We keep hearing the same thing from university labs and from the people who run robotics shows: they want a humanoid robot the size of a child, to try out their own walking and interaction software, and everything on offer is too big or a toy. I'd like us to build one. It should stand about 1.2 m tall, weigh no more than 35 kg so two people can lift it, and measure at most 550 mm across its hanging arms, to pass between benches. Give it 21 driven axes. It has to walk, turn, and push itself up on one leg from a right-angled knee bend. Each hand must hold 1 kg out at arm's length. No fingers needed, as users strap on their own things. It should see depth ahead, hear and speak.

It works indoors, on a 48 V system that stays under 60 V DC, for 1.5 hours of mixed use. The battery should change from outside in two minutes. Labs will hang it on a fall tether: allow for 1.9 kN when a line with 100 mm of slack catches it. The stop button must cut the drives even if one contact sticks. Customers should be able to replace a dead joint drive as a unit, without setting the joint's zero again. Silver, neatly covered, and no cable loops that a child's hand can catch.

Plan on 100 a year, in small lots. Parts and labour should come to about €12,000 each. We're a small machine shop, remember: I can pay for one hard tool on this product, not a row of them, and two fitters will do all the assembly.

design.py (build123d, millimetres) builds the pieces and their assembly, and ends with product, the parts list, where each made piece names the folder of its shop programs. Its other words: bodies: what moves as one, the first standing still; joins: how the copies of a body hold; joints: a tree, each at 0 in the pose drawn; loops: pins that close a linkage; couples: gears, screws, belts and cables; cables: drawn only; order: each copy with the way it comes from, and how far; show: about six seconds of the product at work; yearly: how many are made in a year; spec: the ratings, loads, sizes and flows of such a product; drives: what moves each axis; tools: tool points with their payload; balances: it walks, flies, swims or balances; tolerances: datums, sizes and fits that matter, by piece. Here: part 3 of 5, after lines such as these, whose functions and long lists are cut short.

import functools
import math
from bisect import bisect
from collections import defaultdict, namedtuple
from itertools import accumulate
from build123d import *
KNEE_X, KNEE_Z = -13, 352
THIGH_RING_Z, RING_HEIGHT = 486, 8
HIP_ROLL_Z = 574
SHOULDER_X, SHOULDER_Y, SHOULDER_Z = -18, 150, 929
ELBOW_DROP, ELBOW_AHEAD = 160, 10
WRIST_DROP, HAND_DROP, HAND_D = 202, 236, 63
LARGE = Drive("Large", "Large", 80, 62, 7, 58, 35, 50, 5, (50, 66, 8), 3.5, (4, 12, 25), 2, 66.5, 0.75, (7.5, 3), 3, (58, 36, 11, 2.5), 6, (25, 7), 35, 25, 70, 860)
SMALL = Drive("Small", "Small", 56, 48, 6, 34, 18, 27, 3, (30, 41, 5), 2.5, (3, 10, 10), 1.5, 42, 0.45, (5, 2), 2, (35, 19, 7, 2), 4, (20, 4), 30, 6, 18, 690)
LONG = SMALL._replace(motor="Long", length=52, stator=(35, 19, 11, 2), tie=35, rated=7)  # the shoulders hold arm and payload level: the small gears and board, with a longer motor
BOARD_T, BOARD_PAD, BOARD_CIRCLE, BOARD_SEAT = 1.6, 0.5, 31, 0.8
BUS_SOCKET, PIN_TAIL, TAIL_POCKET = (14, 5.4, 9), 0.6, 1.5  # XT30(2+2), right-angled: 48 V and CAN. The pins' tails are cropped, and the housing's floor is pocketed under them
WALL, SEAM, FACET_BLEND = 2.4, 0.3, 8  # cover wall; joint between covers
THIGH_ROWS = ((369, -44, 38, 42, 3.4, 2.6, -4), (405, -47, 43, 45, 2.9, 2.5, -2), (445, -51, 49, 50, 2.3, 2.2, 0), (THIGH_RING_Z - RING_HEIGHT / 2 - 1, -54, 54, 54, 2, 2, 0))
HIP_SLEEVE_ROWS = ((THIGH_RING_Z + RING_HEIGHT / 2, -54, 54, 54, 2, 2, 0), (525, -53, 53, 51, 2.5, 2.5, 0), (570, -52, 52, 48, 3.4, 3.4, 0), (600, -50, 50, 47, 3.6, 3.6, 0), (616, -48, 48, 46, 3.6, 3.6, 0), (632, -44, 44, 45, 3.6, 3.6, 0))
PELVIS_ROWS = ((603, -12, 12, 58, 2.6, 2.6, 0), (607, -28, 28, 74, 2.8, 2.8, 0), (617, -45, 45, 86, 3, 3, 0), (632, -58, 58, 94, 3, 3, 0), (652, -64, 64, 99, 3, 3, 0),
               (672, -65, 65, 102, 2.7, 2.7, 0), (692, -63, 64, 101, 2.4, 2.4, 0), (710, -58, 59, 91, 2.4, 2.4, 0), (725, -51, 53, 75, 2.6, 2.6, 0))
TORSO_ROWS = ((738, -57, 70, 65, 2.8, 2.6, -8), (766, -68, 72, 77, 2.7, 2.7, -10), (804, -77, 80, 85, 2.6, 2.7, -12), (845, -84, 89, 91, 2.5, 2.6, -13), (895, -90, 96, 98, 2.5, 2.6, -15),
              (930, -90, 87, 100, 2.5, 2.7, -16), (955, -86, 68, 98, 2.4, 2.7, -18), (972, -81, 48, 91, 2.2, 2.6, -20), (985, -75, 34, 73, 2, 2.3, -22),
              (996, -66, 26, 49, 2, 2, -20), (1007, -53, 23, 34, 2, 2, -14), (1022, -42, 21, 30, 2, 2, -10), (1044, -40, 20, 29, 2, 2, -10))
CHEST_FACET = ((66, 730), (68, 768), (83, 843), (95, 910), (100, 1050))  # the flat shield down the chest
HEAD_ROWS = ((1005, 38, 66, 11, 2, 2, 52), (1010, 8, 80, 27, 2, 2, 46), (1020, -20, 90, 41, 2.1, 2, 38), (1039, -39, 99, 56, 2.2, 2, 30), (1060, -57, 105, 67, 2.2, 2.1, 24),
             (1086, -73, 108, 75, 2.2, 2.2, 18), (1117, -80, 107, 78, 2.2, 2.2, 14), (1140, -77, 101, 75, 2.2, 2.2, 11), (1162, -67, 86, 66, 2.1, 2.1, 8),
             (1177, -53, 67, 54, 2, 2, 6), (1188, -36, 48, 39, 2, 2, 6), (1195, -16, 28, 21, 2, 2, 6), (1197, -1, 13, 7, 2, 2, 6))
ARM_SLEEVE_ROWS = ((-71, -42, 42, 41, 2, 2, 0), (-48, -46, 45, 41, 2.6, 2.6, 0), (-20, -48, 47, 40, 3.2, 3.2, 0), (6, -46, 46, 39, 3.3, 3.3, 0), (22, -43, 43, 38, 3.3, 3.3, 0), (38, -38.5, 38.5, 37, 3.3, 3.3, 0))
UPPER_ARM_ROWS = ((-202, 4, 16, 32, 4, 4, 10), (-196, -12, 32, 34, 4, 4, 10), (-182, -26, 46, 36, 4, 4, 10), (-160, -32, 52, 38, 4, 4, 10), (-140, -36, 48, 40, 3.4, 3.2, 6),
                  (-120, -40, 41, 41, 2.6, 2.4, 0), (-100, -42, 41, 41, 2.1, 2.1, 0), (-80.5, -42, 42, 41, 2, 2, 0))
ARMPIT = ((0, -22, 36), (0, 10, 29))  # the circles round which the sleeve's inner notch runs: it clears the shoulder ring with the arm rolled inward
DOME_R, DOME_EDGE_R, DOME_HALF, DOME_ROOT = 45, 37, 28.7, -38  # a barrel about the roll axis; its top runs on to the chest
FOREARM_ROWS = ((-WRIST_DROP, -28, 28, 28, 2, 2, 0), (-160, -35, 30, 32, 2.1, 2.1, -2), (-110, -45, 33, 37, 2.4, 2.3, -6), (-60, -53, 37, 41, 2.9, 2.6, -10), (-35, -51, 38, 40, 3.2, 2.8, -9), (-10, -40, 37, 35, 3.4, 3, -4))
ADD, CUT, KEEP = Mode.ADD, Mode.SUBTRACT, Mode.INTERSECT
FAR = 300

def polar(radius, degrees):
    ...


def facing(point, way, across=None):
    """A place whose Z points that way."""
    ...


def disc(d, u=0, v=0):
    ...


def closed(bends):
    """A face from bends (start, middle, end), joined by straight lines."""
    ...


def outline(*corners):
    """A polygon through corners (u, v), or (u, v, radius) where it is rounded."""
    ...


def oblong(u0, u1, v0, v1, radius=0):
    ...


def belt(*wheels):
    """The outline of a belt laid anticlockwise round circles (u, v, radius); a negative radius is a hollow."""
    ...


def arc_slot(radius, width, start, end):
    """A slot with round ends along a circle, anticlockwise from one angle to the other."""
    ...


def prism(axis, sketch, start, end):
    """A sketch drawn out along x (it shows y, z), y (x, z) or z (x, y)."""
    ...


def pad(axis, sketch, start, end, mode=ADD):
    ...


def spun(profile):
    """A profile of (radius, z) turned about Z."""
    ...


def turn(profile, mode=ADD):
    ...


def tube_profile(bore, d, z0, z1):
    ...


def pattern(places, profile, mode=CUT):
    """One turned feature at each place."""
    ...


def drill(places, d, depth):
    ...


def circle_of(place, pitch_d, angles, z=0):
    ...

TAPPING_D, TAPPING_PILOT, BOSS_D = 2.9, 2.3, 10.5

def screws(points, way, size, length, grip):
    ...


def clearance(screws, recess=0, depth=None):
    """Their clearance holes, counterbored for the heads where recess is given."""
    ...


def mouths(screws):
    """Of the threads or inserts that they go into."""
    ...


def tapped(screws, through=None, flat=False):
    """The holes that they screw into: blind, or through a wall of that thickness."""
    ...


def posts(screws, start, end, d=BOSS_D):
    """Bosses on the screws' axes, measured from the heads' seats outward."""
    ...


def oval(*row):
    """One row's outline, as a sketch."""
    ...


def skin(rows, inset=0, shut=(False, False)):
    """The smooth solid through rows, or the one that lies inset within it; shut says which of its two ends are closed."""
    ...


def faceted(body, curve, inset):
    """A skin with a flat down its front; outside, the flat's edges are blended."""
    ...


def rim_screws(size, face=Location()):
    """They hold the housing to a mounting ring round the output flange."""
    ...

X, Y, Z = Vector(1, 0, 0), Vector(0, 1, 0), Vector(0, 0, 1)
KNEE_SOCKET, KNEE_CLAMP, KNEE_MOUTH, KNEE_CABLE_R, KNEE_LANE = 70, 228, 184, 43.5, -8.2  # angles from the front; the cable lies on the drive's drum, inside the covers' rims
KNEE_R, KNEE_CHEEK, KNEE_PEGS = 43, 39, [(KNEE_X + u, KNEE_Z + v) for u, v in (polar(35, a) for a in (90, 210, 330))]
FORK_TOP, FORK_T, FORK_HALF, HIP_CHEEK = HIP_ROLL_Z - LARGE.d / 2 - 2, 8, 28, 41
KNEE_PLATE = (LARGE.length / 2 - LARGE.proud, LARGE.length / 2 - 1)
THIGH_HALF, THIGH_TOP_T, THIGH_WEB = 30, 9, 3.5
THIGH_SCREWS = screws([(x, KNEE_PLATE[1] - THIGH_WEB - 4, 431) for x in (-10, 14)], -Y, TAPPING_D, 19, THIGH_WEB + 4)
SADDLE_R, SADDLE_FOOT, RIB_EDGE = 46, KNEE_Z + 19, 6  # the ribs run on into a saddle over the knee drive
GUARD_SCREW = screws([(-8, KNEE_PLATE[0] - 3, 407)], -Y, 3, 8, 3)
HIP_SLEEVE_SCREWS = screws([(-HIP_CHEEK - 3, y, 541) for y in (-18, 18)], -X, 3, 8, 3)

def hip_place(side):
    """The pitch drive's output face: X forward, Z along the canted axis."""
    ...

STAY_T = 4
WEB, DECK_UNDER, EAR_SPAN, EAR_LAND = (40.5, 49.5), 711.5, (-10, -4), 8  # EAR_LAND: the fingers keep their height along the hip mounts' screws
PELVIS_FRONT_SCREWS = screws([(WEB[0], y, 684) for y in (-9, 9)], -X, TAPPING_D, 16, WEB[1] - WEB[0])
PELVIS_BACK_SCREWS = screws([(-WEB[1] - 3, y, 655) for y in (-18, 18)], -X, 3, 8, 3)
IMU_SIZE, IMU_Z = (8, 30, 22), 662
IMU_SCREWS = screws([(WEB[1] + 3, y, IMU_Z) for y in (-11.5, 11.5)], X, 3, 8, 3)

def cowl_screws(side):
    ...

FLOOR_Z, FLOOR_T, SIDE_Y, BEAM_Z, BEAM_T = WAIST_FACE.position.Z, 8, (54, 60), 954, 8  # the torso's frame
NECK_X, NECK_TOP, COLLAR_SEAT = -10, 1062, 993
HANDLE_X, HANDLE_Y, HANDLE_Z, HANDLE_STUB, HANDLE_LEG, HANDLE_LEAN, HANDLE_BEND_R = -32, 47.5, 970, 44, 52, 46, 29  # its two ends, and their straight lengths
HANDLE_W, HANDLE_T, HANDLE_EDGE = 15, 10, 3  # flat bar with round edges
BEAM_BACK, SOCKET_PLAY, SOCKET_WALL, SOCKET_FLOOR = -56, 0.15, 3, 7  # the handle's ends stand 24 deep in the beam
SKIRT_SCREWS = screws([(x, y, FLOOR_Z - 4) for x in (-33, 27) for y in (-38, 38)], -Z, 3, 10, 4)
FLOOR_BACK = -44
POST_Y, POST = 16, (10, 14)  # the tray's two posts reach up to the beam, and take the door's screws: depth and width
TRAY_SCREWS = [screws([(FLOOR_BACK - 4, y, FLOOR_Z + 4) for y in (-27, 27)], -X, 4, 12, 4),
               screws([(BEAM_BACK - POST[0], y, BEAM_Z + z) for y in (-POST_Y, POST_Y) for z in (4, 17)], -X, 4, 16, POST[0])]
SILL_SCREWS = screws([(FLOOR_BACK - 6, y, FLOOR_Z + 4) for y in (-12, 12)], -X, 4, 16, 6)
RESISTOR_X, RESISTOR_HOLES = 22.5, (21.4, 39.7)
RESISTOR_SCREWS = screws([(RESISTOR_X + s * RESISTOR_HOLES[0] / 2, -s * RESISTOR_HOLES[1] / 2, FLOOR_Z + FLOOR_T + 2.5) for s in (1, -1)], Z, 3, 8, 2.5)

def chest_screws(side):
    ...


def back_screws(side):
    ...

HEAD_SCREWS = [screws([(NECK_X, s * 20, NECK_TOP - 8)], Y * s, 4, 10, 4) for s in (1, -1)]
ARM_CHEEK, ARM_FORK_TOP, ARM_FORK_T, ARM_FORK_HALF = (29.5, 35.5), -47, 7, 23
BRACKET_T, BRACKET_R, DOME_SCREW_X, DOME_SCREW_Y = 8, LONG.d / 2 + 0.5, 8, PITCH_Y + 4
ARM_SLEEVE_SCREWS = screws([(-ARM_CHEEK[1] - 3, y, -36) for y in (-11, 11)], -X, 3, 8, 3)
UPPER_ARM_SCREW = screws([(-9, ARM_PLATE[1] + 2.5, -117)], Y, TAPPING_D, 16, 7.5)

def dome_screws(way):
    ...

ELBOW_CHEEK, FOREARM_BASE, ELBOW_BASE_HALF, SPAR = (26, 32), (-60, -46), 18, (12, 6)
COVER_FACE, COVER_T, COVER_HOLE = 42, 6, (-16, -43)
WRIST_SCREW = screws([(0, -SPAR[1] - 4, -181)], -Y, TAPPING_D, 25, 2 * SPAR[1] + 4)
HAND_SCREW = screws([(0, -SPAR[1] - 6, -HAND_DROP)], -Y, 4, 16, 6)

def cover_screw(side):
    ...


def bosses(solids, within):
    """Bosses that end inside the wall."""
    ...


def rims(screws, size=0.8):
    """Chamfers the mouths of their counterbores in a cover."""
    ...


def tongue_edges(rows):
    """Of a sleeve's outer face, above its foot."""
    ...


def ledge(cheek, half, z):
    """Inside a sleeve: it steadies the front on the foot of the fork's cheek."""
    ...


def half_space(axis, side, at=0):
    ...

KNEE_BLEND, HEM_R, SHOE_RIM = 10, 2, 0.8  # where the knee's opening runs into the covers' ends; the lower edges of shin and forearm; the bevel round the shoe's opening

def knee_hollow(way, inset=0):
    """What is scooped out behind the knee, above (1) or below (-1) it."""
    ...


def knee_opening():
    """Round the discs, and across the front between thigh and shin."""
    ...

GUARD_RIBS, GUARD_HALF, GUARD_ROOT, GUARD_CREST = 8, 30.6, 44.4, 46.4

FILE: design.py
def make_knee_guard():
    """A ribbed drum on the knee's axis. It fills the gap between the cheeks, and its last rib laps over the thigh frame's ring."""
    inner, lap, pitch = LARGE.d / 2 + SEAM, KNEE_R + SEAM, 2 * GUARD_HALF / GUARD_RIBS
    grooves = [k * pitch - GUARD_HALF for k in range(GUARD_RIBS + 1)]
    ribs = [(Vector(GUARD_ROOT, a), Vector(GUARD_CREST, (a + b) / 2), Vector(GUARD_ROOT, b)) for a, b in zip(grooves, grooves[1:])]
    inside = [(lap, GUARD_HALF), (lap, KNEE_PLATE[0] - SEAM), (inner, KNEE_PLATE[0] - SEAM), (inner, -GUARD_HALF)]
    x, _, z = GUARD_SCREW.seats[0].position
    with BuildPart() as guard:
        add(Solid.revolve(closed([*ribs, *((Vector(p),) * 3 for p in inside)]).moved(Plane.XZ.location), 360, Axis.Z).moved(facing((KNEE_X, 0, KNEE_Z), Y, Z)))
        pad("y", oblong(-FAR, FAR, SADDLE_FOOT - SEAM, KNEE_Z + 50), RIB_EDGE - SEAM, GUARD_HALF, CUT)  # for the thigh frame's saddle
        pad("y", oblong(-FAR, THIGH_HALF + SEAM, KNEE_Z - 5, KNEE_Z + 20), KNEE_PLATE[0] - SEAM, GUARD_HALF, CUT)
        pad("y", belt((x, z, 5), (x - 7, KNEE_Z + inner + 1, 0), (x + 7, KNEE_Z + inner, 0)), RIB_EDGE - SEAM - 3, RIB_EDGE - SEAM)
        pad("y", disc(10, x, z), RIB_EDGE - SEAM, KNEE_PLATE[0])
        clearance(GUARD_SCREW, KNEE_PLATE[0] - RIB_EDGE + SEAM)
        notch = [(0, 0), *(polar(90, a) for a in (KNEE_SOCKET - 30, 110, 180, KNEE_CLAMP + 30))]
        pad("y", outline(*notch).moved(Pos(KNEE_X, KNEE_Z)), -GUARD_HALF - 1, KNEE_LANE + 5, CUT)  # room for the plug and the cable's lane
    return guard.part


@functools.cache
def thigh_shell():
    return (skin(THIGH_ROWS) - knee_hollow(1)) - (skin(THIGH_ROWS, WALL) - knee_hollow(1, WALL)) - knee_opening()


def make_thigh_cover(side):
    """The two halves clamp the thigh frame between their bosses."""
    with BuildPart() as cover:
        add(thigh_shell() & half_space("y", side))
        if side > 0:
            bosses(posts(THIGH_SCREWS, -50, -THIGH_SCREWS.grip, 9), skin(THIGH_ROWS, WALL / 2))
            tapped(THIGH_SCREWS)
        else:
            bosses(posts(THIGH_SCREWS, -4, 90), skin(THIGH_ROWS, WALL / 2))
            clearance(THIGH_SCREWS, 90, 4)
            rims(THIGH_SCREWS)
    return cover.part


def make_hip_sleeve():
    with BuildPart() as sleeve:
        add(skin(HIP_SLEEVE_ROWS))
        add(skin(HIP_SLEEVE_ROWS, WALL), mode=CUT)
        pad("y", oblong(-LARGE.length / 2 - STAY_T - 0.5, 34, HIP_ROLL_Z - 45, 700, 30), -FAR, FAR, CUT)
        pad("x", belt((-64, 480, 0), (64, 480, 0), (0, HIP_ROLL_Z + 2, 45), (0, HIP_ROLL_Z + 19, 32), (0, HIP_ROLL_Z + 2, 45)), -FAR, FAR, KEEP)
        fillet(tongue_edges(HIP_SLEEVE_ROWS), WALL / 2)
        bosses([*posts(HIP_SLEEVE_SCREWS, -3, 20), ledge(HIP_CHEEK, FORK_HALF + 0.3, FORK_TOP - FORK_T)], skin(HIP_SLEEVE_ROWS, WALL / 2))
        clearance(HIP_SLEEVE_SCREWS, 20)
    return sleeve.part

def make_band(d):
    """The black ring under a sleeve of that diameter; its spigot is bonded into the sleeve."""
    r, spigot = d / 2 - 0.8, d / 2 - WALL - 0.35
    with BuildPart() as band:
        turn([(spigot - 1.2, 2), (spigot - 0.3, 2), (spigot, 1.7), (spigot, 0), (r, 0), (r, -RING_HEIGHT), (spigot - 1.2, -RING_HEIGHT)])
    return band.part


# ---------------------------------------------------------------- Pelvis
COWL_SEAM = (46, 660, 24)  # y and z of a point in the seam's plane, and its cant


def beyond_cowl_seam(side, shift):
    out, down = polar(1, COWL_SEAM[2])
    return spun(tube_profile(0, 400, shift, 200)).moved(facing((0, side * COWL_SEAM[0], COWL_SEAM[1]), (0, side * out, -down), X))


@functools.cache
def pelvis_shell():
    return skin(PELVIS_ROWS) - skin(PELVIS_ROWS, WALL, (True, False))


def make_pelvis_cover(way):
    """The front (1) or the back (-1)."""
    with BuildPart() as cover:
        add(pelvis_shell() & half_space("x", way))
        add([beyond_cowl_seam(side, -SEAM) for side in (1, -1)], mode=CUT)
        within = skin(PELVIS_ROWS, WALL / 2, (True, False))
        if way > 0:
            bosses(posts(PELVIS_FRONT_SCREWS, -40, -PELVIS_FRONT_SCREWS.grip, 9), within)
            tapped(PELVIS_FRONT_SCREWS)
        else:
            bosses(posts(PELVIS_BACK_SCREWS, -3, 30), within)
            clearance(PELVIS_BACK_SCREWS, 30)
    return cover.part


def cowl_body(side, inset):
    """The pelvis rounds off toward the opening for the hip's flange."""
    end = spun([(0, -1 - inset), (54 - inset / 2, -1 - inset, 12 - inset), (90 - inset, -40), (0, -100)])
    return skin(PELVIS_ROWS, inset, (True, False)) & end.moved(hip_place(side))


def make_hip_cowl(side):
    with BuildPart() as cowl:
        add(cowl_body(side, 0) & beyond_cowl_seam(side, 0))
        add(cowl_body(side, WALL), mode=CUT)
        drill([hip_place(side)], LARGE.d + 4, 5)
        add(prism("z", belt((-31, -side * 31, 7), (-36, -side * 36, 4)), -8, 0).moved(hip_place(side)), mode=CUT)  # cable way
        bosses(posts(cowl_screws(side), -3, 30, 9), cowl_body(side, WALL / 2))
        clearance(cowl_screws(side), 30)
    return cowl.part


def make_imu():
    with BuildPart() as imu:
        t, w, h = IMU_SIZE
        pad("x", oblong(-w / 2, w / 2, IMU_Z - h / 2, IMU_Z + h / 2, 3), WEB[1], WEB[1] + 3)
        pad("x", oblong(-8, 8, IMU_Z - h / 2, IMU_Z + h / 2, 2), WEB[1], WEB[1] + t)
        clearance(IMU_SCREWS)
    return imu.part


# ---------------------------------------------------------------- Torso
CHEST_SIDE, SHOULDER_RING_D = 100, 90
TORSO_SEAM = ((SHOULDER_X - 10, 700), (SHOULDER_X - 10, 850, 80), (SHOULDER_X, 884), (SHOULDER_X, 1100))
BELT_TOP = ((-100, 804), (-30, 814, 200), (30, 806, 60), (52, 789, 40), (66, 768, 6), (120, 768))
BELT_BOTTOM = ((-100, 762), (-45, 765.5), (-10, 765.5, 120), (30, 757, 100), (58, 741), (58, 730), (120, 730))
BELT_LIP, BELT_LIP_HALF = 4.5, 74
COLLAR_OUTLINE, NECK_SEAM, MICROPHONE_X = (-64, 52, 46, 2, 2, -10), ((-74, 1031), (54, 990)), 12.5
BATTERY = ((-64, 32), 50, (812, 912))  # x, half width, z
DOOR, DOOR_HINGE, STOP_Z, CHARGE_Z = (53, 809.5, 927), -77, 944, 832
FAN_X, FAN_Y, FAN_Z = 62, 21, 866
# The fairing carries the handle's outline on into the back. Rows: depth under the loop's plane, reach along it, half width, corner radius.
FAIRING_ROWS = ((7.8, 57, 52.5, 34), (20, 53, 55, 34), (32, 41, 57, 33), (41, 15, 58, 30), (44, -20, 58, 26))
FAIRING_ARCH = (39, 997, 22)  # the opening for the fingers: half width, top, corner radius
DOOR_SCREWS = screws([(BEAM_BACK - POST[0] - 3, y, 920) for y in (-POST_Y, POST_Y)], -X, 3, 8, 3)
TONGUE, TONGUE_HALF, SILL_TOP = (-68.3, 802), 20, 808.5  # the door's tongue, its back and its foot, drops behind the sill's lip
STOP_PLACE, SWITCH_PLACE = facing((-90, 0, STOP_Z), -X), facing((-89, 27.5, STOP_Z), -X)


@functools.cache
def torso_body(inset):
    return faceted(skin(TORSO_ROWS, inset, (False, True)), CHEST_FACET, inset)


@functools.cache
def torso_shell():
    barrels = [prism("y", disc(SHOULDER_RING_D + 7, SHOULDER_X, SHOULDER_Z), s * 60, s * CHEST_SIDE) for s in (1, -1)]
    return torso_body(0) + barrels - torso_body(WALL) - prism("y", disc(SHOULDER_RING_D + 1, SHOULDER_X, SHOULDER_Z), -FAR, FAR)


def under(line):
    return prism("y", outline(*line, (line[-1][0], 600), (line[0][0], 600)), -FAR, FAR)


def collar_room(gap):
    back, front, half, *rest = COLLAR_OUTLINE
    return prism("z", oval(back - gap, front + gap, half + gap, *rest), 950, 1100)


def door_room(gap):
    return prism("x", oblong(-DOOR[0] - gap, DOOR[0] + gap, DOOR[1] - gap, DOOR[2] + gap, 4), -FAR, -40)


def torso_half(way):
    """The seam passes through the shoulder and sweeps back under the arm."""
    seam = [(x + way * SEAM / 2, *rest) for x, *rest in TORSO_SEAM]
    return torso_shell() & prism("y", outline(*seam, (way * FAR, seam[-1][1]), (way * FAR, seam[0][1])), -FAR, FAR)


def make_chest():
    with BuildPart() as chest:
        add(torso_half(1))
        add([under(BELT_TOP), collar_room(SEAM)], mode=CUT)
        for side in (1, -1):
            bosses(posts(chest_screws(side), -3, 50), skin(TORSO_ROWS, WALL / 2, (False, True)))
            clearance(chest_screws(side), 50)
            rims(chest_screws(side))
        hood = oblong(-FAN_Y - 22.5, FAN_Y + 22.5, FAN_Z - 24, FAN_Z + 22.5) - oblong(-FAN_Y - 20.5, FAN_Y + 20.5, FAN_Z - 30, FAN_Z + 20.5)
        bosses([prism("x", hood, FAN_X + 3.5, FAR)], torso_body(WALL / 2))  # open below, so that the fans draw fresh air up through the waist
    return chest.part


def handle_fairing():
    back, up = polar(1, HANDLE_LEAN)
    loop = Plane((HANDLE_X - HANDLE_STUB, 0, HANDLE_Z), x_dir=(-back, 0, up), z_dir=(-up, 0, -back))
    sections = [outline((-70, -half), (reach, -half, r), (reach, half, r), (-70, half)).moved(loop.offset(depth).location) for depth, reach, half, r in FAIRING_ROWS]
    eye = oblong(-100, HANDLE_LEG - HANDLE_T / 2, HANDLE_T / 2 - HANDLE_Y, HANDLE_Y - HANDLE_T / 2, HANDLE_BEND_R - HANDLE_T / 2)
    half, top, corner = FAIRING_ARCH
    hollows = [prism("z", eye, 0, 60).moved(loop.location), prism("x", oblong(-half, half, 800, top, corner), -FAR, 0), prism("z", oblong(-FAR, FAR, -FAR, FAR), 800, DOOR[2] + 2)]
    return Solid.make_loft([face.outer_wire() for face in sections]) - hollows - skin(TORSO_ROWS, WALL / 2, (False, True))


def make_back():
    with BuildPart() as back:
        add(torso_half(-1))
        add([under(BELT_TOP), collar_room(SEAM), door_room(SEAM)], mode=CUT)
        for side in (1, -1):
            bosses(posts(back_screws(side), -3, 50), skin(TORSO_ROWS, WALL / 2, (False, True)))
            clearance(back_screws(side), 50)
            pad("x", oblong(side * HANDLE_Y - HANDLE_T / 2 - 1, side * HANDLE_Y + HANDLE_T / 2 + 1, HANDLE_Z - HANDLE_W / 2 - 1, 1020, HANDLE_EDGE), -FAR, BEAM_BACK + 0.5, CUT)
            for start, end, lowest, count in ((2, 36, 965, 5), (58, 74, 842, 7)):  # vents, 1650 mm2 in all
                add([prism("x", oblong(side * start, side * end, -1.5, 1.5, 1.4), -FAR, -50).moved(Pos(0, 0, lowest + 5.5 * k)) for k in range(count)], mode=CUT)
            bosses([prism("x", disc(7, side * 5, BEAM_Z + 4.5), -100, BEAM_BACK - SEAM)], skin(TORSO_ROWS, WALL / 2, (False, True)))  # a blow on the stop button goes into the beam
        add(handle_fairing())
        for place, d in ((STOP_PLACE, 16), (SWITCH_PLACE, 12)):
            pattern([place], tube_profile(0, d + 14, -6, 0), ADD)
            pattern([place], [(0, 10), (d / 2 + 6, 10), (d / 2 + 6, 0), (d / 2 + 0.2, 0), (d / 2 + 0.2, -6), (d / 2 + 4, -6), (d / 2 + 4, -12), (0, -12)])
    return back.part


def make_belt(way):
    """Its lip reaches up inside the shell above it, and is bonded there."""
    def below(lift):
        return under([(x, z + lift, *radius) for x, z, *radius in BELT_TOP])

    span = prism("x", oblong(-BELT_LIP_HALF, BELT_LIP_HALF, 700, 850), way * 40, way * FAR) - below(-BELT_LIP)
    if way < 0:
        span -= prism("x", oblong(-DOOR[0] - 1, DOOR[0] + 1, 700, 850), -FAR, 0)
    foot, tongue = torso_body(WALL / 2) & (span & below(-1)), torso_body(WALL + 0.1) & (span & below(BELT_LIP))
    with BuildPart() as band:
        add(torso_half(way) & under(BELT_TOP))
        add(under(BELT_BOTTOM), mode=CUT)
        add((foot + tongue - torso_body(WALL + 1.7)).solids())
    return band.part


SKIRT_FLOOR, GUARD_FOOT = 742, 737.5


def waist_guard_outline(inset):
    return oblong(inset - 53, 44 - inset, inset - 59, 59 - inset, 40 - inset)


def make_waist_guard():
    """It hangs under the skirt and hides the cables' loop."""
    with BuildPart() as guard:
        pad("z", waist_guard_outline(0), GUARD_FOOT, SKIRT_FLOOR)
        pad("z", waist_guard_outline(3), GUARD_FOOT, SKIRT_FLOOR, CUT)
    return guard.part


def make_skirt():
    floor = SKIRT_FLOOR
    with BuildPart() as skirt:
        add(torso_shell() & prism("z", oblong(-FAR, 52, -FAR, FAR), floor, 800) & under([(c[0], c[1] - SEAM, *c[2:]) for c in BELT_BOTTOM]))
        add(skin(TORSO_ROWS, WALL / 2, (False, True)) & prism("z", oblong(-FAR, 44, -FAR, FAR), floor, floor + WALL))
        pad("z", oblong(-49, 45, -30, 30, 10), floor - 1, floor + WALL, CUT)  # room for the waist's cable loop
        pad("z", oblong(-26, 20, -55, 55, 8), floor - 1, floor + WALL, CUT)
        pad("z", disc(84), floor - 1, floor + WALL, CUT)
        add(posts(SKIRT_SCREWS, -4, FLOOR_Z - 4 - floor))
        clearance(SKIRT_SCREWS, 40)
    return skirt.part


def make_battery_door():
    """It swings in about its lower edge. In a fall backward its ribs take the pack to the tongue in the sill and to the screws in the tray's posts."""
    (back, foot), pack, within = TONGUE, BATTERY[0][0], skin(TORSO_ROWS, WALL / 2, (False, True))
    with BuildPart() as door:
        add(torso_shell() & door_room(0))
        ribs = [prism("y", outline((-100, DOOR[1] + 5), (pack, DOOR[1] + 5), (pack, 909), (pack - 6, 915), (pack - 6, 920), (-100, 920)), y - 1.5, y + 1.5) for y in (-POST_Y, POST_Y)]  # they hold the pack on its contacts
        bosses([*posts(DOOR_SCREWS, -3, 40), *ribs, prism("x", oblong(-TONGUE_HALF, TONGUE_HALF, DOOR[1] + 1, DOOR[1] + 6), -100, pack)], within)
        pad("y", outline((back, DOOR[1] + 1), (back, foot + 1), (back + 1, foot), (pack, foot), (pack, DOOR[1] + 1)), -TONGUE_HALF, TONGUE_HALF)
        clearance(DOOR_SCREWS, 40)
        pad("x", disc(13, 0, CHARGE_Z), -FAR, -60, CUT)  # for the charger's plug
    return door.part


def make_battery_sill():
    """It reaches back from the torso floor, and its lip holds the door's tongue."""
    face, floor, foot = TONGUE[0] - SEAM, TONGUE[1] - 0.5, FLOOR_Z - 1
    with BuildPart() as sill:
        pad("y", outline((FLOOR_BACK, foot), (FLOOR_BACK, FLOOR_Z + FLOOR_T), (FLOOR_BACK - 14, floor), (face, floor), (face, SILL_TOP), (face - 2.6, SILL_TOP), (face - 2.6, floor),
                         (face + 1, floor - 5), (FLOOR_BACK - 8, foot)), -TONGUE_HALF, TONGUE_HALF)
        clearance(SILL_SCREWS, 20)
    return sill.part


def make_collar():
    with BuildPart() as collar:
        add(torso_shell() & collar_room(0) & under(NECK_SEAM))
        add(prism("z", oblong(-62, 40, -21, 21), COLLAR_SEAT, COLLAR_SEAT + WALL) & skin(TORSO_ROWS, WALL / 2, (False, True)) & collar_room(0))
        drill([Pos(NECK_X, 0, COLLAR_SEAT + WALL)], 32.5, WALL)
        pad("z", oblong(MICROPHONE_X - 2.5, MICROPHONE_X + 2.5, -4, 4, 1), COLLAR_SEAT, COLLAR_SEAT + WALL, CUT)  # for the microphones' plug
        slot = prism("x", oblong(-0.6, 0.6, -5, 5), 24, 60)
        add([slot.moved(Pos(NECK_X, 0, 1003) * Rot(0, 17, 0) * Rot(0, 0, a)) for a in (*range(-105, -40, 7), *range(42, 106, 7))], mode=CUT)  # sound slots
    return collar.part


def make_neck():
    with BuildPart() as neck:
        add(torso_shell() & prism("z", oblong(-70, 50, -45, 45), 980, 1100))
        add(under(NECK_SEAM), mode=CUT)
        pad("z", disc(32.5, NECK_X), 1030, 1100, CUT)
    return neck.part


def shoulder_ring_profile():
    r, face = SHOULDER_RING_D / 2, -LONG.proud
    return [(20, face), (r - 3, face), (r - 3, face - 10), (r, face - 10), (r, face), (r - 4, -1), (r - 7, -1), (r - 7, -4), (20, -4)]


def shoulder_ring_screws(face=Location()):
    return rim_screws(LONG, face)._replace(seats=rim_screws(LONG, face).seats[::2])


RING_SLOT, RING_SPOKE = (33, 7), 30  # the cable's slot, radius and width; the middle of what is left


def make_shoulder_ring():
    """The arm's cable travels in its slot through the whole of the pitch, and is laid in through the slit."""
    with BuildPart() as ring:
        turn(shoulder_ring_profile())
        clearance(shoulder_ring_screws())
        pad("z", arc_slot(*RING_SLOT, RING_SPOKE + 50, RING_SPOKE + 310), -LONG.proud, -4, CUT)
        pad("z", oblong(-RING_SLOT[0], 0, -2.2, 2.2), -LONG.proud, -4, CUT)
    return ring.part


# ---------------------------------------------------------------- In the torso
POWER_BOARD, POWER_BOARD_Z, FUSE_PEG = (-50, 43, 51), 920, (11.4, -4.5)  # back, front, half width; the hole for the main fuse holder's peg
POWER_SCREWS = screws([(x, y, POWER_BOARD_Z + BOARD_T) for x in (POWER_BOARD[0] + 4.5, 8) for y in (4.5 - POWER_BOARD[2], POWER_BOARD[2] - 4.5)], Z, 3, 6, BOARD_T)
# The power sockets lie flat at the board's edges, and their plugs go in from the front and through the side plates.
# Along a connector from its pins: where the socket's body begins and ends, and where the plug ends. nose: how far one half goes into the other; shroud: the socket is the outer half.
Connector = namedtuple("Connector", "pitch pin hole width height start joint end nose shroud")
XT30, XT60 = Connector(5, 1.5, 1.9, 10.2, 5.2, 2.2, 8, 25, 6, False), Connector(7.2, 2.4, 2.7, 15.5, 8.1, 2.6, 16.4, 30, 7.5, True)
Port = namedtuple("Port", "connector x y angle")  # the middle of its two pins, and the way that it looks
POWER_PORTS = {"battery": Port(XT60, 27, 0, 0), "left leg": Port(XT30, 35, 39, 90), "right leg": Port(XT30, 35, -39, -90), "left arm": Port(XT30, 20.5, 39, 90), "right arm": Port(XT30, 20.5, -39, -90),
               "waist": Port(XT30, 31, -17, 0), "brake": Port(XT30, 31, 17, 0)}
# The small sockets: two stand upright, two look back from the rear edge, and the computer's bus hangs under the front edge.
POWER_PLUGS = {"computer": (-27, -45), "heat": (38, 32), "stop": (POWER_BOARD[0], 0), "switch": (POWER_BOARD[0], 34), "bus": (POWER_BOARD[1], 0)}
COMPUTER_X = 42
COMPUTER_SCREWS = screws([(COMPUTER_X + 3, y, FAN_Z + z) for y in (-41, 41) for z in (-35, 35)], X, TAPPING_D, 9.5, 3)
FAN_SCREWS = screws([(FAN_X + 10, y + u, FAN_Z + u) for y in (-FAN_Y, FAN_Y) for u in (-16, 16)], X, 3, 14, 10)


BLADE_Z, BLADE_SIZE, BLADE_PLAY = BATTERY[2][1] - 9.5, (18, 5, 6), 0.6  # the pack's connector; its socket's contacts float by the play


def blade_outline(grown=0, radius=1):
    w, h = BLADE_SIZE[0] / 2 + grown, BLADE_SIZE[1] / 2 + grown
    return oblong(-w, w, BLADE_Z - h, BLADE_Z + h, radius)


def taper(start, end, mode=ADD):
    """Of the blade's outline, between two (x, grown)."""
    loft([blade_outline(grown).moved(Pos(x, 0, 0) * Plane.YZ.location) for x, grown in (start, end)], mode=mode)


def make_battery():
    (back, front), half, (low, high) = BATTERY
    tip = front + BLADE_SIZE[2]
    with BuildPart() as pack:
        pad("x", oblong(-half, half, low, high, 4), back, front)
        pad("x", blade_outline(), front, tip - 1)
        taper((tip - 1, 0), (tip, -0.8))
        pad("x", oblong(-20, 20, low + 40, low + 60, 6), back, back + 14, CUT)  # finger grip, with a lip to pull on
        pad("x", oblong(-20, 20, low + 40, low + 72, 6), back + 3, back + 14, CUT)
        pattern([facing((back, 0, CHARGE_Z), -X)], [(0, 0), (6, 0), (6, 12), (2.8, 12), (2.8, 2), (0, 2)], ADD)  # charging socket
    return pack.part


def make_battery_socket():
    """Its flange lies inside the tray's wall, so that the pack pushes it home."""
    front = BATTERY[0][1] + 0.2
    with BuildPart() as socket:
        pad("x", blade_outline(3.4, 2), front, front + 7.8)
        pad("x", blade_outline(5.5, 2), front, front + 2)
        pad("x", blade_outline(BLADE_PLAY), front, front + BLADE_SIZE[2] + 0.3, CUT)
        taper((front, BLADE_PLAY + 1.5), (front + 1.5, BLADE_PLAY), CUT)
    return socket.part


def make_brake_resistor():
    """50 W, in a ribbed aluminium case with two lugs."""
    floor = FLOOR_Z + FLOOR_T
    with BuildPart() as resistor:
        pad("y", outline((-7, 0), (7, 0), (7, 15, 4), (-7, 15, 4)).moved(Pos(RESISTOR_X, floor)), -25, 25)
        for p in (seat.position for seat in RESISTOR_SCREWS.seats):
            pad("z", belt((p.X, p.Y, 3.8), (RESISTOR_X, p.Y, 3.8)), floor, p.Z)
        clearance(RESISTOR_SCREWS)
    return resistor.part


def make_heat_switch():
    """Bonded to the resistor's case with thermal epoxy."""
    with BuildPart() as switch:
        pad("y", oblong(0, 3.6, 3, 10.5, 1).moved(Pos(RESISTOR_X + 7, FLOOR_Z + FLOOR_T)), -10, 10)
    return switch.part


def make_battery_tray():
    (back, front), half, (low, high) = BATTERY
    rear, roof = back + 4, high + 0.4 + WALL
    with BuildPart() as tray:
        pad("x", oblong(-half - 2.8, half + 2.8, low - WALL, roof, 3), rear, front + WALL)
        pad("x", oblong(-half - 0.4, half + 0.4, low, high + 0.4, 1), rear, front, CUT)
        pad("x", blade_outline(8, 3), front, front + 2.2 + WALL)
        pad("x", blade_outline(5.7, 2), front, front + 2.2, CUT)
        pad("x", blade_outline(3.6, 2), front, front + 2.2 + WALL, CUT)
        pad("y", oblong(rear + 14, front - 14, low + 16, high - 16, 12), -FAR, FAR, CUT)
        pad("z", oblong(rear + 22, front - 14, -14, 14, 12), low - WALL, low, CUT)
        for p in (seat.position for seat in TRAY_SCREWS[0].seats):
            pad("x", oblong(p.Y - 6, p.Y + 6, p.Z - 4.5, low - WALL), p.X, FLOOR_BACK)
        for y in (-POST_Y, POST_Y):
            pad("x", oblong(y - POST[1] / 2, y + POST[1] / 2, high + 0.4, TRAY_SCREWS[1].seats[1].position.Z + 5), BEAM_BACK - POST[0], BEAM_BACK)
            pad("y", outline((BEAM_BACK, roof), (BEAM_BACK + 5, roof), (BEAM_BACK, roof + 12)), y - POST[1] / 2, y + POST[1] / 2)
        for group in TRAY_SCREWS:
            clearance(group)
        add(posts(POWER_SCREWS, high + 0.4 - POWER_BOARD_Z - BOARD_T, -BOARD_T, 8))
        add(posts(COMPUTER_SCREWS, front - COMPUTER_X - 3, -3, 8))
        for p in (seat.position for seat in TRAY_SCREWS[0].seats):  # runners that stand on the torso floor
            pad("y", outline((FLOOR_BACK, FLOOR_Z + FLOOR_T), (-12, FLOOR_Z + FLOOR_T), (2, low - WALL), (FLOOR_BACK, low - WALL)), p.Y - 1.5, p.Y + 1.5)
        tapped(COMPUTER_SCREWS)
        drill(mouths(DOOR_SCREWS) + mouths(POWER_SCREWS), 4, 6.5)
    return tray.part


def make_insert():
    with BuildPart() as insert:
        turn(tube_profile(3, 4, -5, 0))
    return insert.part


def make_power_board():
    with BuildPart() as board:
        pad("z", oblong(*POWER_BOARD[:2], -POWER_BOARD[2], POWER_BOARD[2], 2), 0, BOARD_T)
        drill([Pos(0, 0, -POWER_BOARD_Z) * seat for seat in POWER_SCREWS.seats], 3.2, BOARD_T)
        drill([Pos(*FUSE_PEG, BOARD_T)], 2.4, BOARD_T)
        for port in POWER_PORTS.values():
            drill([Pos(0, 0, -POWER_BOARD_Z) * port_place(port) * Pos(0, s * port.connector.pitch / 2) for s in (1, -1)], port.connector.hole, BOARD_T)
    return board.part


def port_place(port):
    return Pos(port.x, port.y, POWER_BOARD_Z + BOARD_T) * Rot(0, 0, port.angle)


def connector_outline(connector, inset=0):
    """Keyed by the two bevels at its minus pole."""
    half, low, top, bevel = connector.width / 2 - inset, inset, connector.height - inset, connector.height / 5
    return outline((-half, low), (half - bevel, low), (half, low + bevel), (half, top - bevel), (half - bevel, top), (-half, top))


def connector_half(connector, far, shroud):
    """Its body from the joint to its far end, with the shroud's mouth or the nose."""
    way = math.copysign(connector.nose, far - connector.joint)
    pad("x", connector_outline(connector), connector.joint, far)
    if shroud:
        pad("x", connector_outline(connector, 0.7), connector.joint, connector.joint + way, CUT)
    else:
        pad("x", connector_outline(connector, 0.73), connector.joint, connector.joint - 0.95 * way)


def make_port_socket(connector):
    r, middle = connector.pin / 2, connector.height / 2
    with BuildPart() as socket:
        connector_half(connector, connector.start, connector.shroud)
        for y in (-connector.pitch / 2, connector.pitch / 2):
            pad("x", oblong(y - r - 0.1, y + r + 0.1, middle - r, middle + r), -r - 0.1, connector.start)
            pad("z", disc(connector.pin, 0, y), -BOARD_T - PIN_TAIL, middle - r)
    return socket.part


def make_port_plug(connector):
    with BuildPart() as plug:
        connector_half(connector, connector.end, not connector.shroud)
    return plug.part


def make_computer():
    with BuildPart() as computer:
        pad("x", oblong(-45, 45, FAN_Z - 39, FAN_Z + 39, 3), COMPUTER_X, COMPUTER_X + 3)
        pad("x", oblong(-42, 42, FAN_Z - 28, FAN_Z + 28), COMPUTER_X + 3, FAN_X)
        add([prism("x", oblong(y - 1, y + 1, FAN_Z - 22, FAN_Z + 28), COMPUTER_X + 9, FAN_X) for c in (-FAN_Y, FAN_Y) for y in range(c - 10, c + 11, 4)], mode=CUT)  # fins that blow upward
        clearance(COMPUTER_SCREWS)
        drill([seat * Pos(0, 0, -10) for seat in FAN_SCREWS.seats], 3, 6)
    return computer.part


def make_fan():
    with BuildPart() as fan:
        pad("x", oblong(-20, 20, -20, 20, 3), 0, 10)
        pad("x", disc(38), 0, 10, CUT)
        pad("x", disc(18), 0, 9)
        add([prism("x", oblong(-19.5, 19.5, -0.8, 0.8), 0, 8).moved(Rot(a, 0, 0)) for a in (0, 60, 120)])
        drill([facing((10, u, v), X) for u in (-16, 16) for v in (-16, 16)], 3.4, 10)
    return fan.part


def make_power_switch():
    with BuildPart() as switch:
        turn([(0, -18), (5, -18), (5, -12), (6, -12), (6, 0), (7, 0), (7, 1.5, 0.5), (0, 1.5)])
    return switch.part


def make_stop_button():
    with BuildPart() as button:
        turn([(0, -26), (7, -26), (7, -14), (8, -14), (8, 0), (10, 0), (10, 3), (6, 3), (6, 8), (12, 8), (12, 14, 4), (0, 14)])
    return button.part


# ---------------------------------------------------------------- Head
EAR, EAR_D, EAR_FLOOR, EAR_FACE = (36, 1117), 72, 46, 73
CROWN_EDGE, BROW_Z, NAPE_X = (7, 1116, 132), 1121, -26  # the crown's edge is a circle seen from the side
FACE_HALF, CHEEK_Z, CHIN_Z, FACE_RIM = 61, 1098, 1010, (2.5, 2.6)  # the window is a U, widest at the cheeks; its rim's width and height
FACE_X, FACE_DRAFT, FACE_LAP, RIM_TOP, GATE_HALF = (45, 115), 1.5, 1.2, 1088, 4
FACE_LAND = ((78.5, 1008), (65.5, 1019, 20), (61.5, 1034, 30), (71, 1072, 100), (76, 1122))  # the faceplate's back edge, seen from the side
VISOR_PLACE, VISOR, VISOR_HEIGHT, LENS_T = Pos(14, 0, 1119) * Rot(0, 7.5, 0), (102, 87), 42, 1.6
BULKHEAD_X = 58
RIM_LAND = ((93, 1000), (76.5, 1019, 30), (73.5, 1036, 60), (80, 1092))  # the rim's front edge likewise
FACE_PADS, FACE_PAD_D = ((-24, 1052), (24, 1052), (-24, 1107), (24, 1107)), 12  # the faceplate is taped to them
CROWN_SCREWS = screws([(EAR[0] - 8, y, EAR[1] - 2) for y in (-22, 22)], -Z, TAPPING_D, 13, 4)
NAPE_SCREWS = screws([(NAPE_X - 7, y, EAR[1]) for y in (-10, 10)], -X, TAPPING_D, 13, 3)  # from behind, under the visor band
CAMERA_X, CAMERA_Z, LENSES = (68, 90), 1074, (-25, 0, 25)
CAMERA_SCREWS = screws([(BULKHEAD_X, y, CAMERA_Z) for y in (-24, 24)], -X, 3, 14, CAMERA_X[0] - BULKHEAD_X)
SPEAKER_Y, SPEAKER_Z, SOUND_PORTS = EAR_FLOOR - 12.5, EAR[1] - 23, range(-30, 31, 15)  # a speaker plays through the foot of each ear


def sound_ports(side, y):
    return circle_of(facing((EAR[0], side * y, EAR[1]), Y * side, -Z), 54, SOUND_PORTS)


def helmet_screws(side):
    """Through the ear and the helmet's half, under the visor band."""
    return screws([(EAR[0] + x, side * (EAR_FLOOR + WALL + 3), EAR[1]) for x in (-14, 14)], Y * side, TAPPING_D, 13, WALL + 3)


def visor_screw(side):
    return screws([(EAR[0], side * (EAR_FACE + 4), EAR[1])], Y * side, TAPPING_D, 13, 4)


def head_body(inset):
    return skin(HEAD_ROWS, inset, (True, True))


@functools.cache
def head_shell():
    return head_body(0) - head_body(WALL)


def crown_room(gap):
    return prism("y", oblong(NAPE_X - gap, FAR, BROW_Z - gap, 1300), -FAR, FAR) - prism("y", disc(CROWN_EDGE[2] - 2 * gap, *CROWN_EDGE[:2]), -FAR, FAR)


def face_room(gap, top=None):
    """It narrows to the front by the faceplate's draft."""
    def window(x):
        more = gap + (FACE_X[0] + FACE_X[1] - 2 * x) / 2 * math.tan(math.radians(FACE_DRAFT))
        depth = CHEEK_Z - CHIN_Z + more
        shape = oval(-depth, depth, FACE_HALF + more, 2.3, 2.3, 0).moved(Pos(0, CHEEK_Z) * Rot(0, 0, 90))
        return (shape & oblong(-FAR, FAR, 900, top or BROW_Z - 1 + more)).face().outer_wire().moved(Plane.YZ.offset(x).location)

    return Solid.make_loft([window(x) for x in FACE_X], ruled=True)


@functools.cache
def face_rim():
    """It stands proud round the window, laps over the faceplate's edge, and ends under the visor band."""
    return (head_body(-FACE_RIM[1]) & face_room(FACE_RIM[0], RIM_TOP) & behind_land(RIM_LAND)) - face_room(-FACE_LAP) - head_body(WALL / 2)


def neck_room():
    return prism("z", oval(NECK_X - 36, NECK_X + 34, 32, 2, 2, NECK_X), 990, 1052)


def make_helmet_back():
    with BuildPart() as back:
        add(head_shell() & half_space("x", -1, NAPE_X - SEAM / 2))
        add(neck_room(), mode=CUT)
        bosses(posts(NAPE_SCREWS, -NAPE_SCREWS.grip, 100), head_body(WALL / 2))
        clearance(NAPE_SCREWS, 100)
    return back.part


def make_helmet(side):
    with BuildPart() as helmet:
        add(head_shell() & half_space("y", side) & half_space("x", 1, NAPE_X - SEAM / 2))
        add(neck_room(), mode=CUT)
        add(face_rim() & half_space("y", side))
        bosses([prism("y", disc(EAR_D + 2 * WALL, *EAR), side * EAR_FLOOR, side * FAR)], head_body(WALL / 2))
        add([crown_room(SEAM), face_room(SEAM, BROW_Z + SEAM) & head_body(-0.25), prism("y", disc(EAR_D, *EAR), side * (EAR_FLOOR + WALL), side * FAR)], mode=CUT)
        clearance(helmet_screws(side))
        drill(sound_ports(side, EAR_FLOOR + WALL), 4, WALL)
    return helmet.part


def make_crown():
    with BuildPart() as crown:
        add(head_shell() & crown_room(0))
        bosses(posts(CROWN_SCREWS, -100, -CROWN_SCREWS.grip, 9), head_body(WALL / 2))
        tapped(CROWN_SCREWS)
    return crown.part


def behind_land(land):
    return prism("y", outline(*land, (0, land[-1][1]), (0, land[0][1])), -FAR, FAR)


def make_faceplate():
    """One even wall without bosses, for the camera looks through it. Its edge ends in a land, and a tab on the brow takes the gate."""
    with BuildPart() as plate:
        add(head_shell() & (face_room(0) + prism("x", oblong(-GATE_HALF, GATE_HALF, BROW_Z - 5, BROW_Z - SEAM), *FACE_X)))
        add(behind_land(FACE_LAND), mode=CUT)
    return plate.part


def make_ear(side):
    axis, floor = facing((EAR[0], 0, EAR[1]), Y * side, X), EAR_FLOOR + WALL
    with BuildPart() as ear:
        add(head_body(-0.8) & spun(tube_profile(0, EAR_D - 2 * SEAM, floor, 100)).moved(axis))
        pattern([axis], [(0, EAR_FACE), (25, EAR_FACE), (25, floor + 10), (29, floor + 10), (29, 100), (0, 100)])
        pattern([axis], tube_profile(9, 44, floor, floor + 11))
        add(posts(helmet_screws(side), -3, 9))
        clearance(helmet_screws(side), 40)
        drill(sound_ports(side, floor + 10), 3.5, 10)
        tapped(visor_screw(side))
    return ear.part


def visor_oval(inset):
    return oval(inset - VISOR[0], VISOR[0] - inset, VISOR[1] - inset, 2.3, 2.3, 0)


def lens_room(gap):
    return prism("y", oblong(2 - gap, FAR, -16 - gap, 16 + gap, 9), -FAR, FAR) - prism("z", visor_oval(LENS_T), -30, 30)


def make_visor():
    high = VISOR_HEIGHT / 2
    with BuildPart() as visor:
        pad("z", visor_oval(0), -high, high)
        fillet(visor.edges().filter_by(GeomType.BSPLINE).filter_by(lambda e: e.length > 200), 2.5)
        pad("z", oval(-95.5, 98, 79.6, 2.25, 2.22, 1), -high, high, CUT)
        add(lens_room(SEAM), mode=CUT)
        for side in (1, -1):
            fixing = visor_screw(side)._replace(seats=[VISOR_PLACE.inverse() * s for s in visor_screw(side).seats])
            add(posts(fixing, -4, 2))
            clearance(fixing, 20)  # under the lens
    return visor.part


def make_visor_lens():
    with BuildPart() as lens:
        pad("z", visor_oval(0), -20, 20)
        add(lens_room(0), mode=KEEP)
    return lens.part


def make_head_frame():
    foot, deck = TORSO_ROWS[-1][0], EAR[1] - 2
    with BuildPart() as frame:
        pad("z", disc(40, NECK_X), foot, NECK_TOP + 3)
        pad("z", oblong(NECK_X, BULKHEAD_X, -12, 12), foot, foot + 5)
        pad("y", outline((NECK_X, foot), (BULKHEAD_X, foot), (BULKHEAD_X, deck), (EAR[0] - 20, deck), (NECK_X, NECK_TOP + 3)), -1.5, 1.5)
        pad("x", oblong(-34, 34, foot, deck + 4, 5), BULKHEAD_X, BULKHEAD_X + 4)
        pad("z", oblong(EAR[0] - 20, BULKHEAD_X + 2, -EAR_FLOOR, EAR_FLOOR), deck, deck + 4)
        pad("z", oblong(NAPE_X - 4, EAR[0] - 20, -20, 20), deck, deck + 4)
        pad("x", oblong(-20, 20, NECK_TOP, deck), NAPE_X - 4, NAPE_X)
        for side in (1, -1):
            pad("y", outline((NAPE_X, NECK_TOP), (NECK_X + 10, NECK_TOP), (NECK_X + 12, deck), (NAPE_X, deck)), side * 17.5, side * 20)
        pad("z", oblong(NAPE_X, NECK_X + 10, -20, 20), NECK_TOP, NECK_TOP + 3)
        for side in (1, -1):
            add(posts(helmet_screws(side), -WALL - 16, -WALL - 3, 9))
            tapped(helmet_screws(side))
            pad("y", oblong(EAR[0] - 9, EAR[0] + 9, SPEAKER_Z - 9, deck), side * (SPEAKER_Y - 3), side * SPEAKER_Y)
        add(posts(NAPE_SCREWS, -17, -NAPE_SCREWS.grip, 9))
        tapped(NAPE_SCREWS)
        add(posts(CAMERA_SCREWS, -CAMERA_SCREWS.grip, -4))
        bosses([prism("x", disc(FACE_PAD_D, *at), BULKHEAD_X + 2, FAR) for at in FACE_PADS], head_body(WALL + 0.05))
        pad("z", disc(32.3, NECK_X), foot, NECK_TOP, CUT)
        pad("z", disc(20, NECK_X), NECK_TOP, NECK_TOP + 25, CUT)
        pad("x", oblong(4, 20, 1088, 1104, 5), BULKHEAD_X, BULKHEAD_X + 4, CUT)
        for group in (*HEAD_SCREWS, CROWN_SCREWS, CAMERA_SCREWS):
            clearance(group, depth=group.grip + 0.5)
    return frame.part


def camera_outline(inset=0):
    return oblong(inset - 40, 40 - inset, CAMERA_Z - 11 + inset, CAMERA_Z + 11 - inset, 10 - inset)


def lens_places(x):
    return [facing((x, y, CAMERA_Z), X) for y in LENSES]


def make_camera():
    with BuildPart() as camera:
        pad("x", camera_outline(), *CAMERA_X)
        drill(lens_places(CAMERA_X[1]), 9, 1)
        drill(mouths(CAMERA_SCREWS), 3, 5.5)
    return camera.part

def make_camera_hood():
    """It reaches to the faceplate, and its two walls keep the projector's glare out of the lenses."""
    start = CAMERA_X[1]
    with BuildPart() as hood:
        pad("x", camera_outline(), start, start + 20)
        pad("x", camera_outline(1), start + 1, start + 20, CUT)
        for y in ((a + b) / 2 for a, b in zip(LENSES, LENSES[1:])):
            pad("x", oblong(y - 0.5, y + 0.5, CAMERA_Z - 10.5, CAMERA_Z + 10.5), start, start + 20)
        drill(lens_places(start + 1), 12, 1)
        add(head_body(WALL + 0.8), mode=KEEP)
    return hood.part


def make_speaker():
    with BuildPart() as speaker:
        turn([(0, 0), (10, 0), (10, 6), (18, 10), (18, 12), (16, 12), (5, 8), (0, 9)])
    return speaker.part


def make_patch(length, width, height):
    """A small unit that is taped on."""
    with BuildPart() as patch:
        pad("z", oblong(-length / 2, length / 2, -width / 2, width / 2, 1), 0, height)
    return patch.part


# ---------------------------------------------------------------- Arm
FOREARM_WALL = 2  # thinner, to spare the shoulder's drives
DRUM_HALF, FOREARM_SLOT, NOTCH_Z, ELBOW_CAP = 25.5, 26.5, -63, (102, 78, 14)  # the cap's length, width and lean
CAP_CENTRE, CAP_BEVEL, NOTCH_R, POCKET_TOP = (-7, -21), 7, 20, -14


def dome_body(inset):
    half, edge = DOME_HALF - inset, DOME_EDGE_R - inset / 2
    crest = (Vector(half, edge), Vector(0, DOME_R - inset), Vector(-half, edge))
    profile = closed([(Vector(-half, 0),) * 3, (Vector(half, 0),) * 3, crest])
    return Solid.revolve(profile.moved(Plane.XZ.location), 360, Axis.X) + prism("y", profile, DOME_ROOT - inset, 0)


def make_dome():
    with BuildPart() as dome:
        add(dome_body(0))
        add(dome_body(WALL), mode=CUT)
        pad("y", oblong(WALL - DOME_HALF, DOME_HALF - WALL, -BRACKET_R - SEAM, BRACKET_R + SEAM), -FAR, -10, CUT)
        pad("z", oblong(-14, 14, DOME_ROOT - 1, -28), -BRACKET_R - 3, -BRACKET_R)
        pad("x", belt((0, 0, 19), (-60, 0, 19)), -FAR, FAR, CUT)
        pad("y", oblong(-FAR, FAR, 0, FAR), -FAR, DOME_ROOT, CUT)
        clearance(dome_screws(-1), 30)
    return dome.part


def make_arm_sleeve(side):
    with BuildPart() as sleeve:
        add(skin(ARM_SLEEVE_ROWS))
        add(skin(ARM_SLEEVE_ROWS, WALL), mode=CUT)
        pad("y", oblong(-30.2, 30.2, -47.5, 100, 29), -FAR, FAR, CUT)
        pad("y", belt(*ARMPIT), *sorted((0, -side * FAR)), CUT)
        pad("x", belt((-52, -80, 0), (52, -80, 0), (0, 0, 35)), -FAR, FAR, KEEP)
        chamfer(tongue_edges(ARM_SLEEVE_ROWS), WALL / 2)
        bosses([*posts(ARM_SLEEVE_SCREWS, -3, 20), ledge(ARM_CHEEK[1], ARM_FORK_HALF, ARM_FORK_TOP - ARM_FORK_T)], skin(ARM_SLEEVE_ROWS, WALL / 2))
        clearance(ARM_SLEEVE_SCREWS, 20)
    return sleeve.part


def upper_arm_body(inset):
    """It is scooped on both sides for the forearm's cheeks."""
    y = DRUM_HALF - inset
    scoop = spun([(0, y), (49 + inset / 2, y, 14), (66 + inset / 2, y + 22), (66 + inset / 2, 60), (0, 60)])
    return skin(UPPER_ARM_ROWS, inset, (True, False)) - [scoop.moved(facing((ELBOW_AHEAD, 0, -ELBOW_DROP), Y * s, -Z)) for s in (1, -1)]


@functools.cache
def upper_arm_shell():
    return upper_arm_body(0) - upper_arm_body(WALL) - prism("y", disc(SMALL.d + 2, ELBOW_AHEAD, -ELBOW_DROP), -FAR, FAR)


DRUM_SCREW = screws([(ELBOW_AHEAD, 4, -ELBOW_DROP - 34)], Y, TAPPING_D, 13, 4)


def make_upper_arm_cover(side):
    with BuildPart() as cover:
        add(upper_arm_shell() & half_space("y", side))
        within = upper_arm_body(WALL / 2)
        if side > 0:
            bosses([*posts(UPPER_ARM_SCREW, -2.5, 10, 9), *posts(DRUM_SCREW, -4, 30, 9)], within)
            clearance(UPPER_ARM_SCREW, 20, 2.5)
            clearance(DRUM_SCREW, 30)
        else:
            bosses([*posts(UPPER_ARM_SCREW, -80, -UPPER_ARM_SCREW.grip, 8), *posts(DRUM_SCREW, -40, -4, 9)], within)
            tapped(UPPER_ARM_SCREW)
            tapped(DRUM_SCREW)
    return cover.part


def elbow_outline(offset=0):
    length, width = ELBOW_CAP[0] / 2 + offset, ELBOW_CAP[1] / 2 + offset
    return oval(-length, length, width, 2.4, 2.4, 0).moved(Pos(*CAP_CENTRE) * Rot(0, 0, 90 - ELBOW_CAP[2]))


@functools.cache
def forearm_shell():
    seat = COVER_FACE - COVER_T
    outer = skin(FOREARM_ROWS) + prism("y", elbow_outline(SEAM), -seat, seat) - [prism("y", elbow_outline(0.6), s * seat, s * FAR) for s in (1, -1)]
    room = skin(FOREARM_ROWS, FOREARM_WALL) + prism("y", elbow_outline(-2), WALL - seat, seat - WALL) - [prism("y", elbow_outline(WALL), s * (seat - WALL), s * FAR) for s in (1, -1)]
    slot = [prism("x", oblong(-FOREARM_SLOT - 2.5, FOREARM_SLOT + 2.5, NOTCH_Z, 100, NOTCH_R), 0, FAR), prism("x", oblong(-FOREARM_SLOT, FOREARM_SLOT, -30, 100, 6), -FAR, 0),
            prism("y", disc(88), -FOREARM_SLOT, FOREARM_SLOT)]
    return outer - room - slot


def make_forearm_cover(side):
    seat = COVER_FACE - COVER_T
    with BuildPart() as cover:
        add(forearm_shell() & half_space("y", side))
        add(posts(cover_screw(side), -6, -2, 9))
        clearance(cover_screw(side))
        drill([facing((0, side * seat, 0), Y * side)], 8, WALL)
        if side > 0:
            bosses(posts(WRIST_SCREW, -50, -WRIST_SCREW.grip, 9), skin(FOREARM_ROWS, WALL / 2))
            tapped(WRIST_SCREW)
        else:
            bosses(posts(WRIST_SCREW, -4, 30), skin(FOREARM_ROWS, WALL / 2))
            clearance(WRIST_SCREW, 30, 4)
            rims(WRIST_SCREW)
        pad("z", oblong(-26.5, 26.5, side * SEAM / 2, side * 26.5) & disc(53), -WRIST_DROP, WALL - WRIST_DROP)
        fillet(cover.faces().sort_by(Axis.Z)[0].edges().filter_by(GeomType.BSPLINE), HEM_R)
        pad("z", oblong(-8, 8, -7, 7), -WRIST_DROP, WALL - WRIST_DROP, CUT)
    return cover.part


def make_elbow_pocket():
    """The dark lining of the notch in the forearm's front: it hides the fork, to which it is bonded."""
    back, half, low = ELBOW_BASE_HALF, FOREARM_SLOT + 2.5, NOTCH_Z
    with BuildPart() as pocket:
        pad("x", oblong(-half - 1.5, half + 1.5, low - 1.5, 20, NOTCH_R + 1.5), back, 60)
        pad("x", oblong(-half, half, low, 30, NOTCH_R), back + 1.2, 60, CUT)
        pad("x", oblong(-ELBOW_CHEEK[0], ELBOW_CHEEK[0], FOREARM_BASE[1], 30), back, 60, CUT)
        pad("y", outline((0, FOREARM_BASE[1]), (back + 1.5, FOREARM_BASE[1]), (back + 1.5, POCKET_TOP), (60, POCKET_TOP), (60, 40), (0, 40)), -60, 60, CUT)
        add(skin(FOREARM_ROWS, FOREARM_WALL + SEAM), mode=KEEP)
    return pocket.part


def make_elbow_cap(side):
    seat = COVER_FACE - COVER_T
    with BuildPart() as cap:
        pad("y", elbow_outline(), side * seat, side * (seat + 2))
        loft([elbow_outline(offset).moved(Pos(0, side * y, 0) * Plane.XZ.location) for offset, y in ((0, seat + 2), (-CAP_BEVEL, COVER_FACE))])
        pad("y", disc(7.6), side * seat, side * (seat - 2))  # keeps it from turning
        clearance(cover_screw(side), 5, 2)
        rims(cover_screw(side), 0.5)
    return cap.part


def make_hand():
    """About the ball's centre; the recess for its screw looks along -Y."""
    r, wrist = HAND_D / 2, HAND_DROP - WRIST_DROP
    fixing = HAND_SCREW._replace(seats=[Pos(0, 0, HAND_DROP) * s for s in HAND_SCREW.seats])
    with BuildPart() as hand:
        Sphere(r)
        pad("z", disc(38), 20, wrist - 0.5)
        room = Solid.make_sphere(r - FOREARM_WALL) - prism("z", oblong(-10, 10, -9, 9), -11, r) - prism("y", disc(24), -r, 0)
        add(room, mode=CUT)
        pad("z", oblong(-7.2, 7.2, -SPAR[1] - 0.1, SPAR[1] + 0.2), -8.3, wrist, CUT)
        pattern(fixing.seats, [(0, -6), (2.25, -6), (2.25, 0), (9, 0), (9, 14), (13, 18), (13, 30), (0, 30)])
        drill([Pos(x, 0, wrist) for x in (-14.5, 14.5)], 6, 15)  # powder ways
    return hand.part
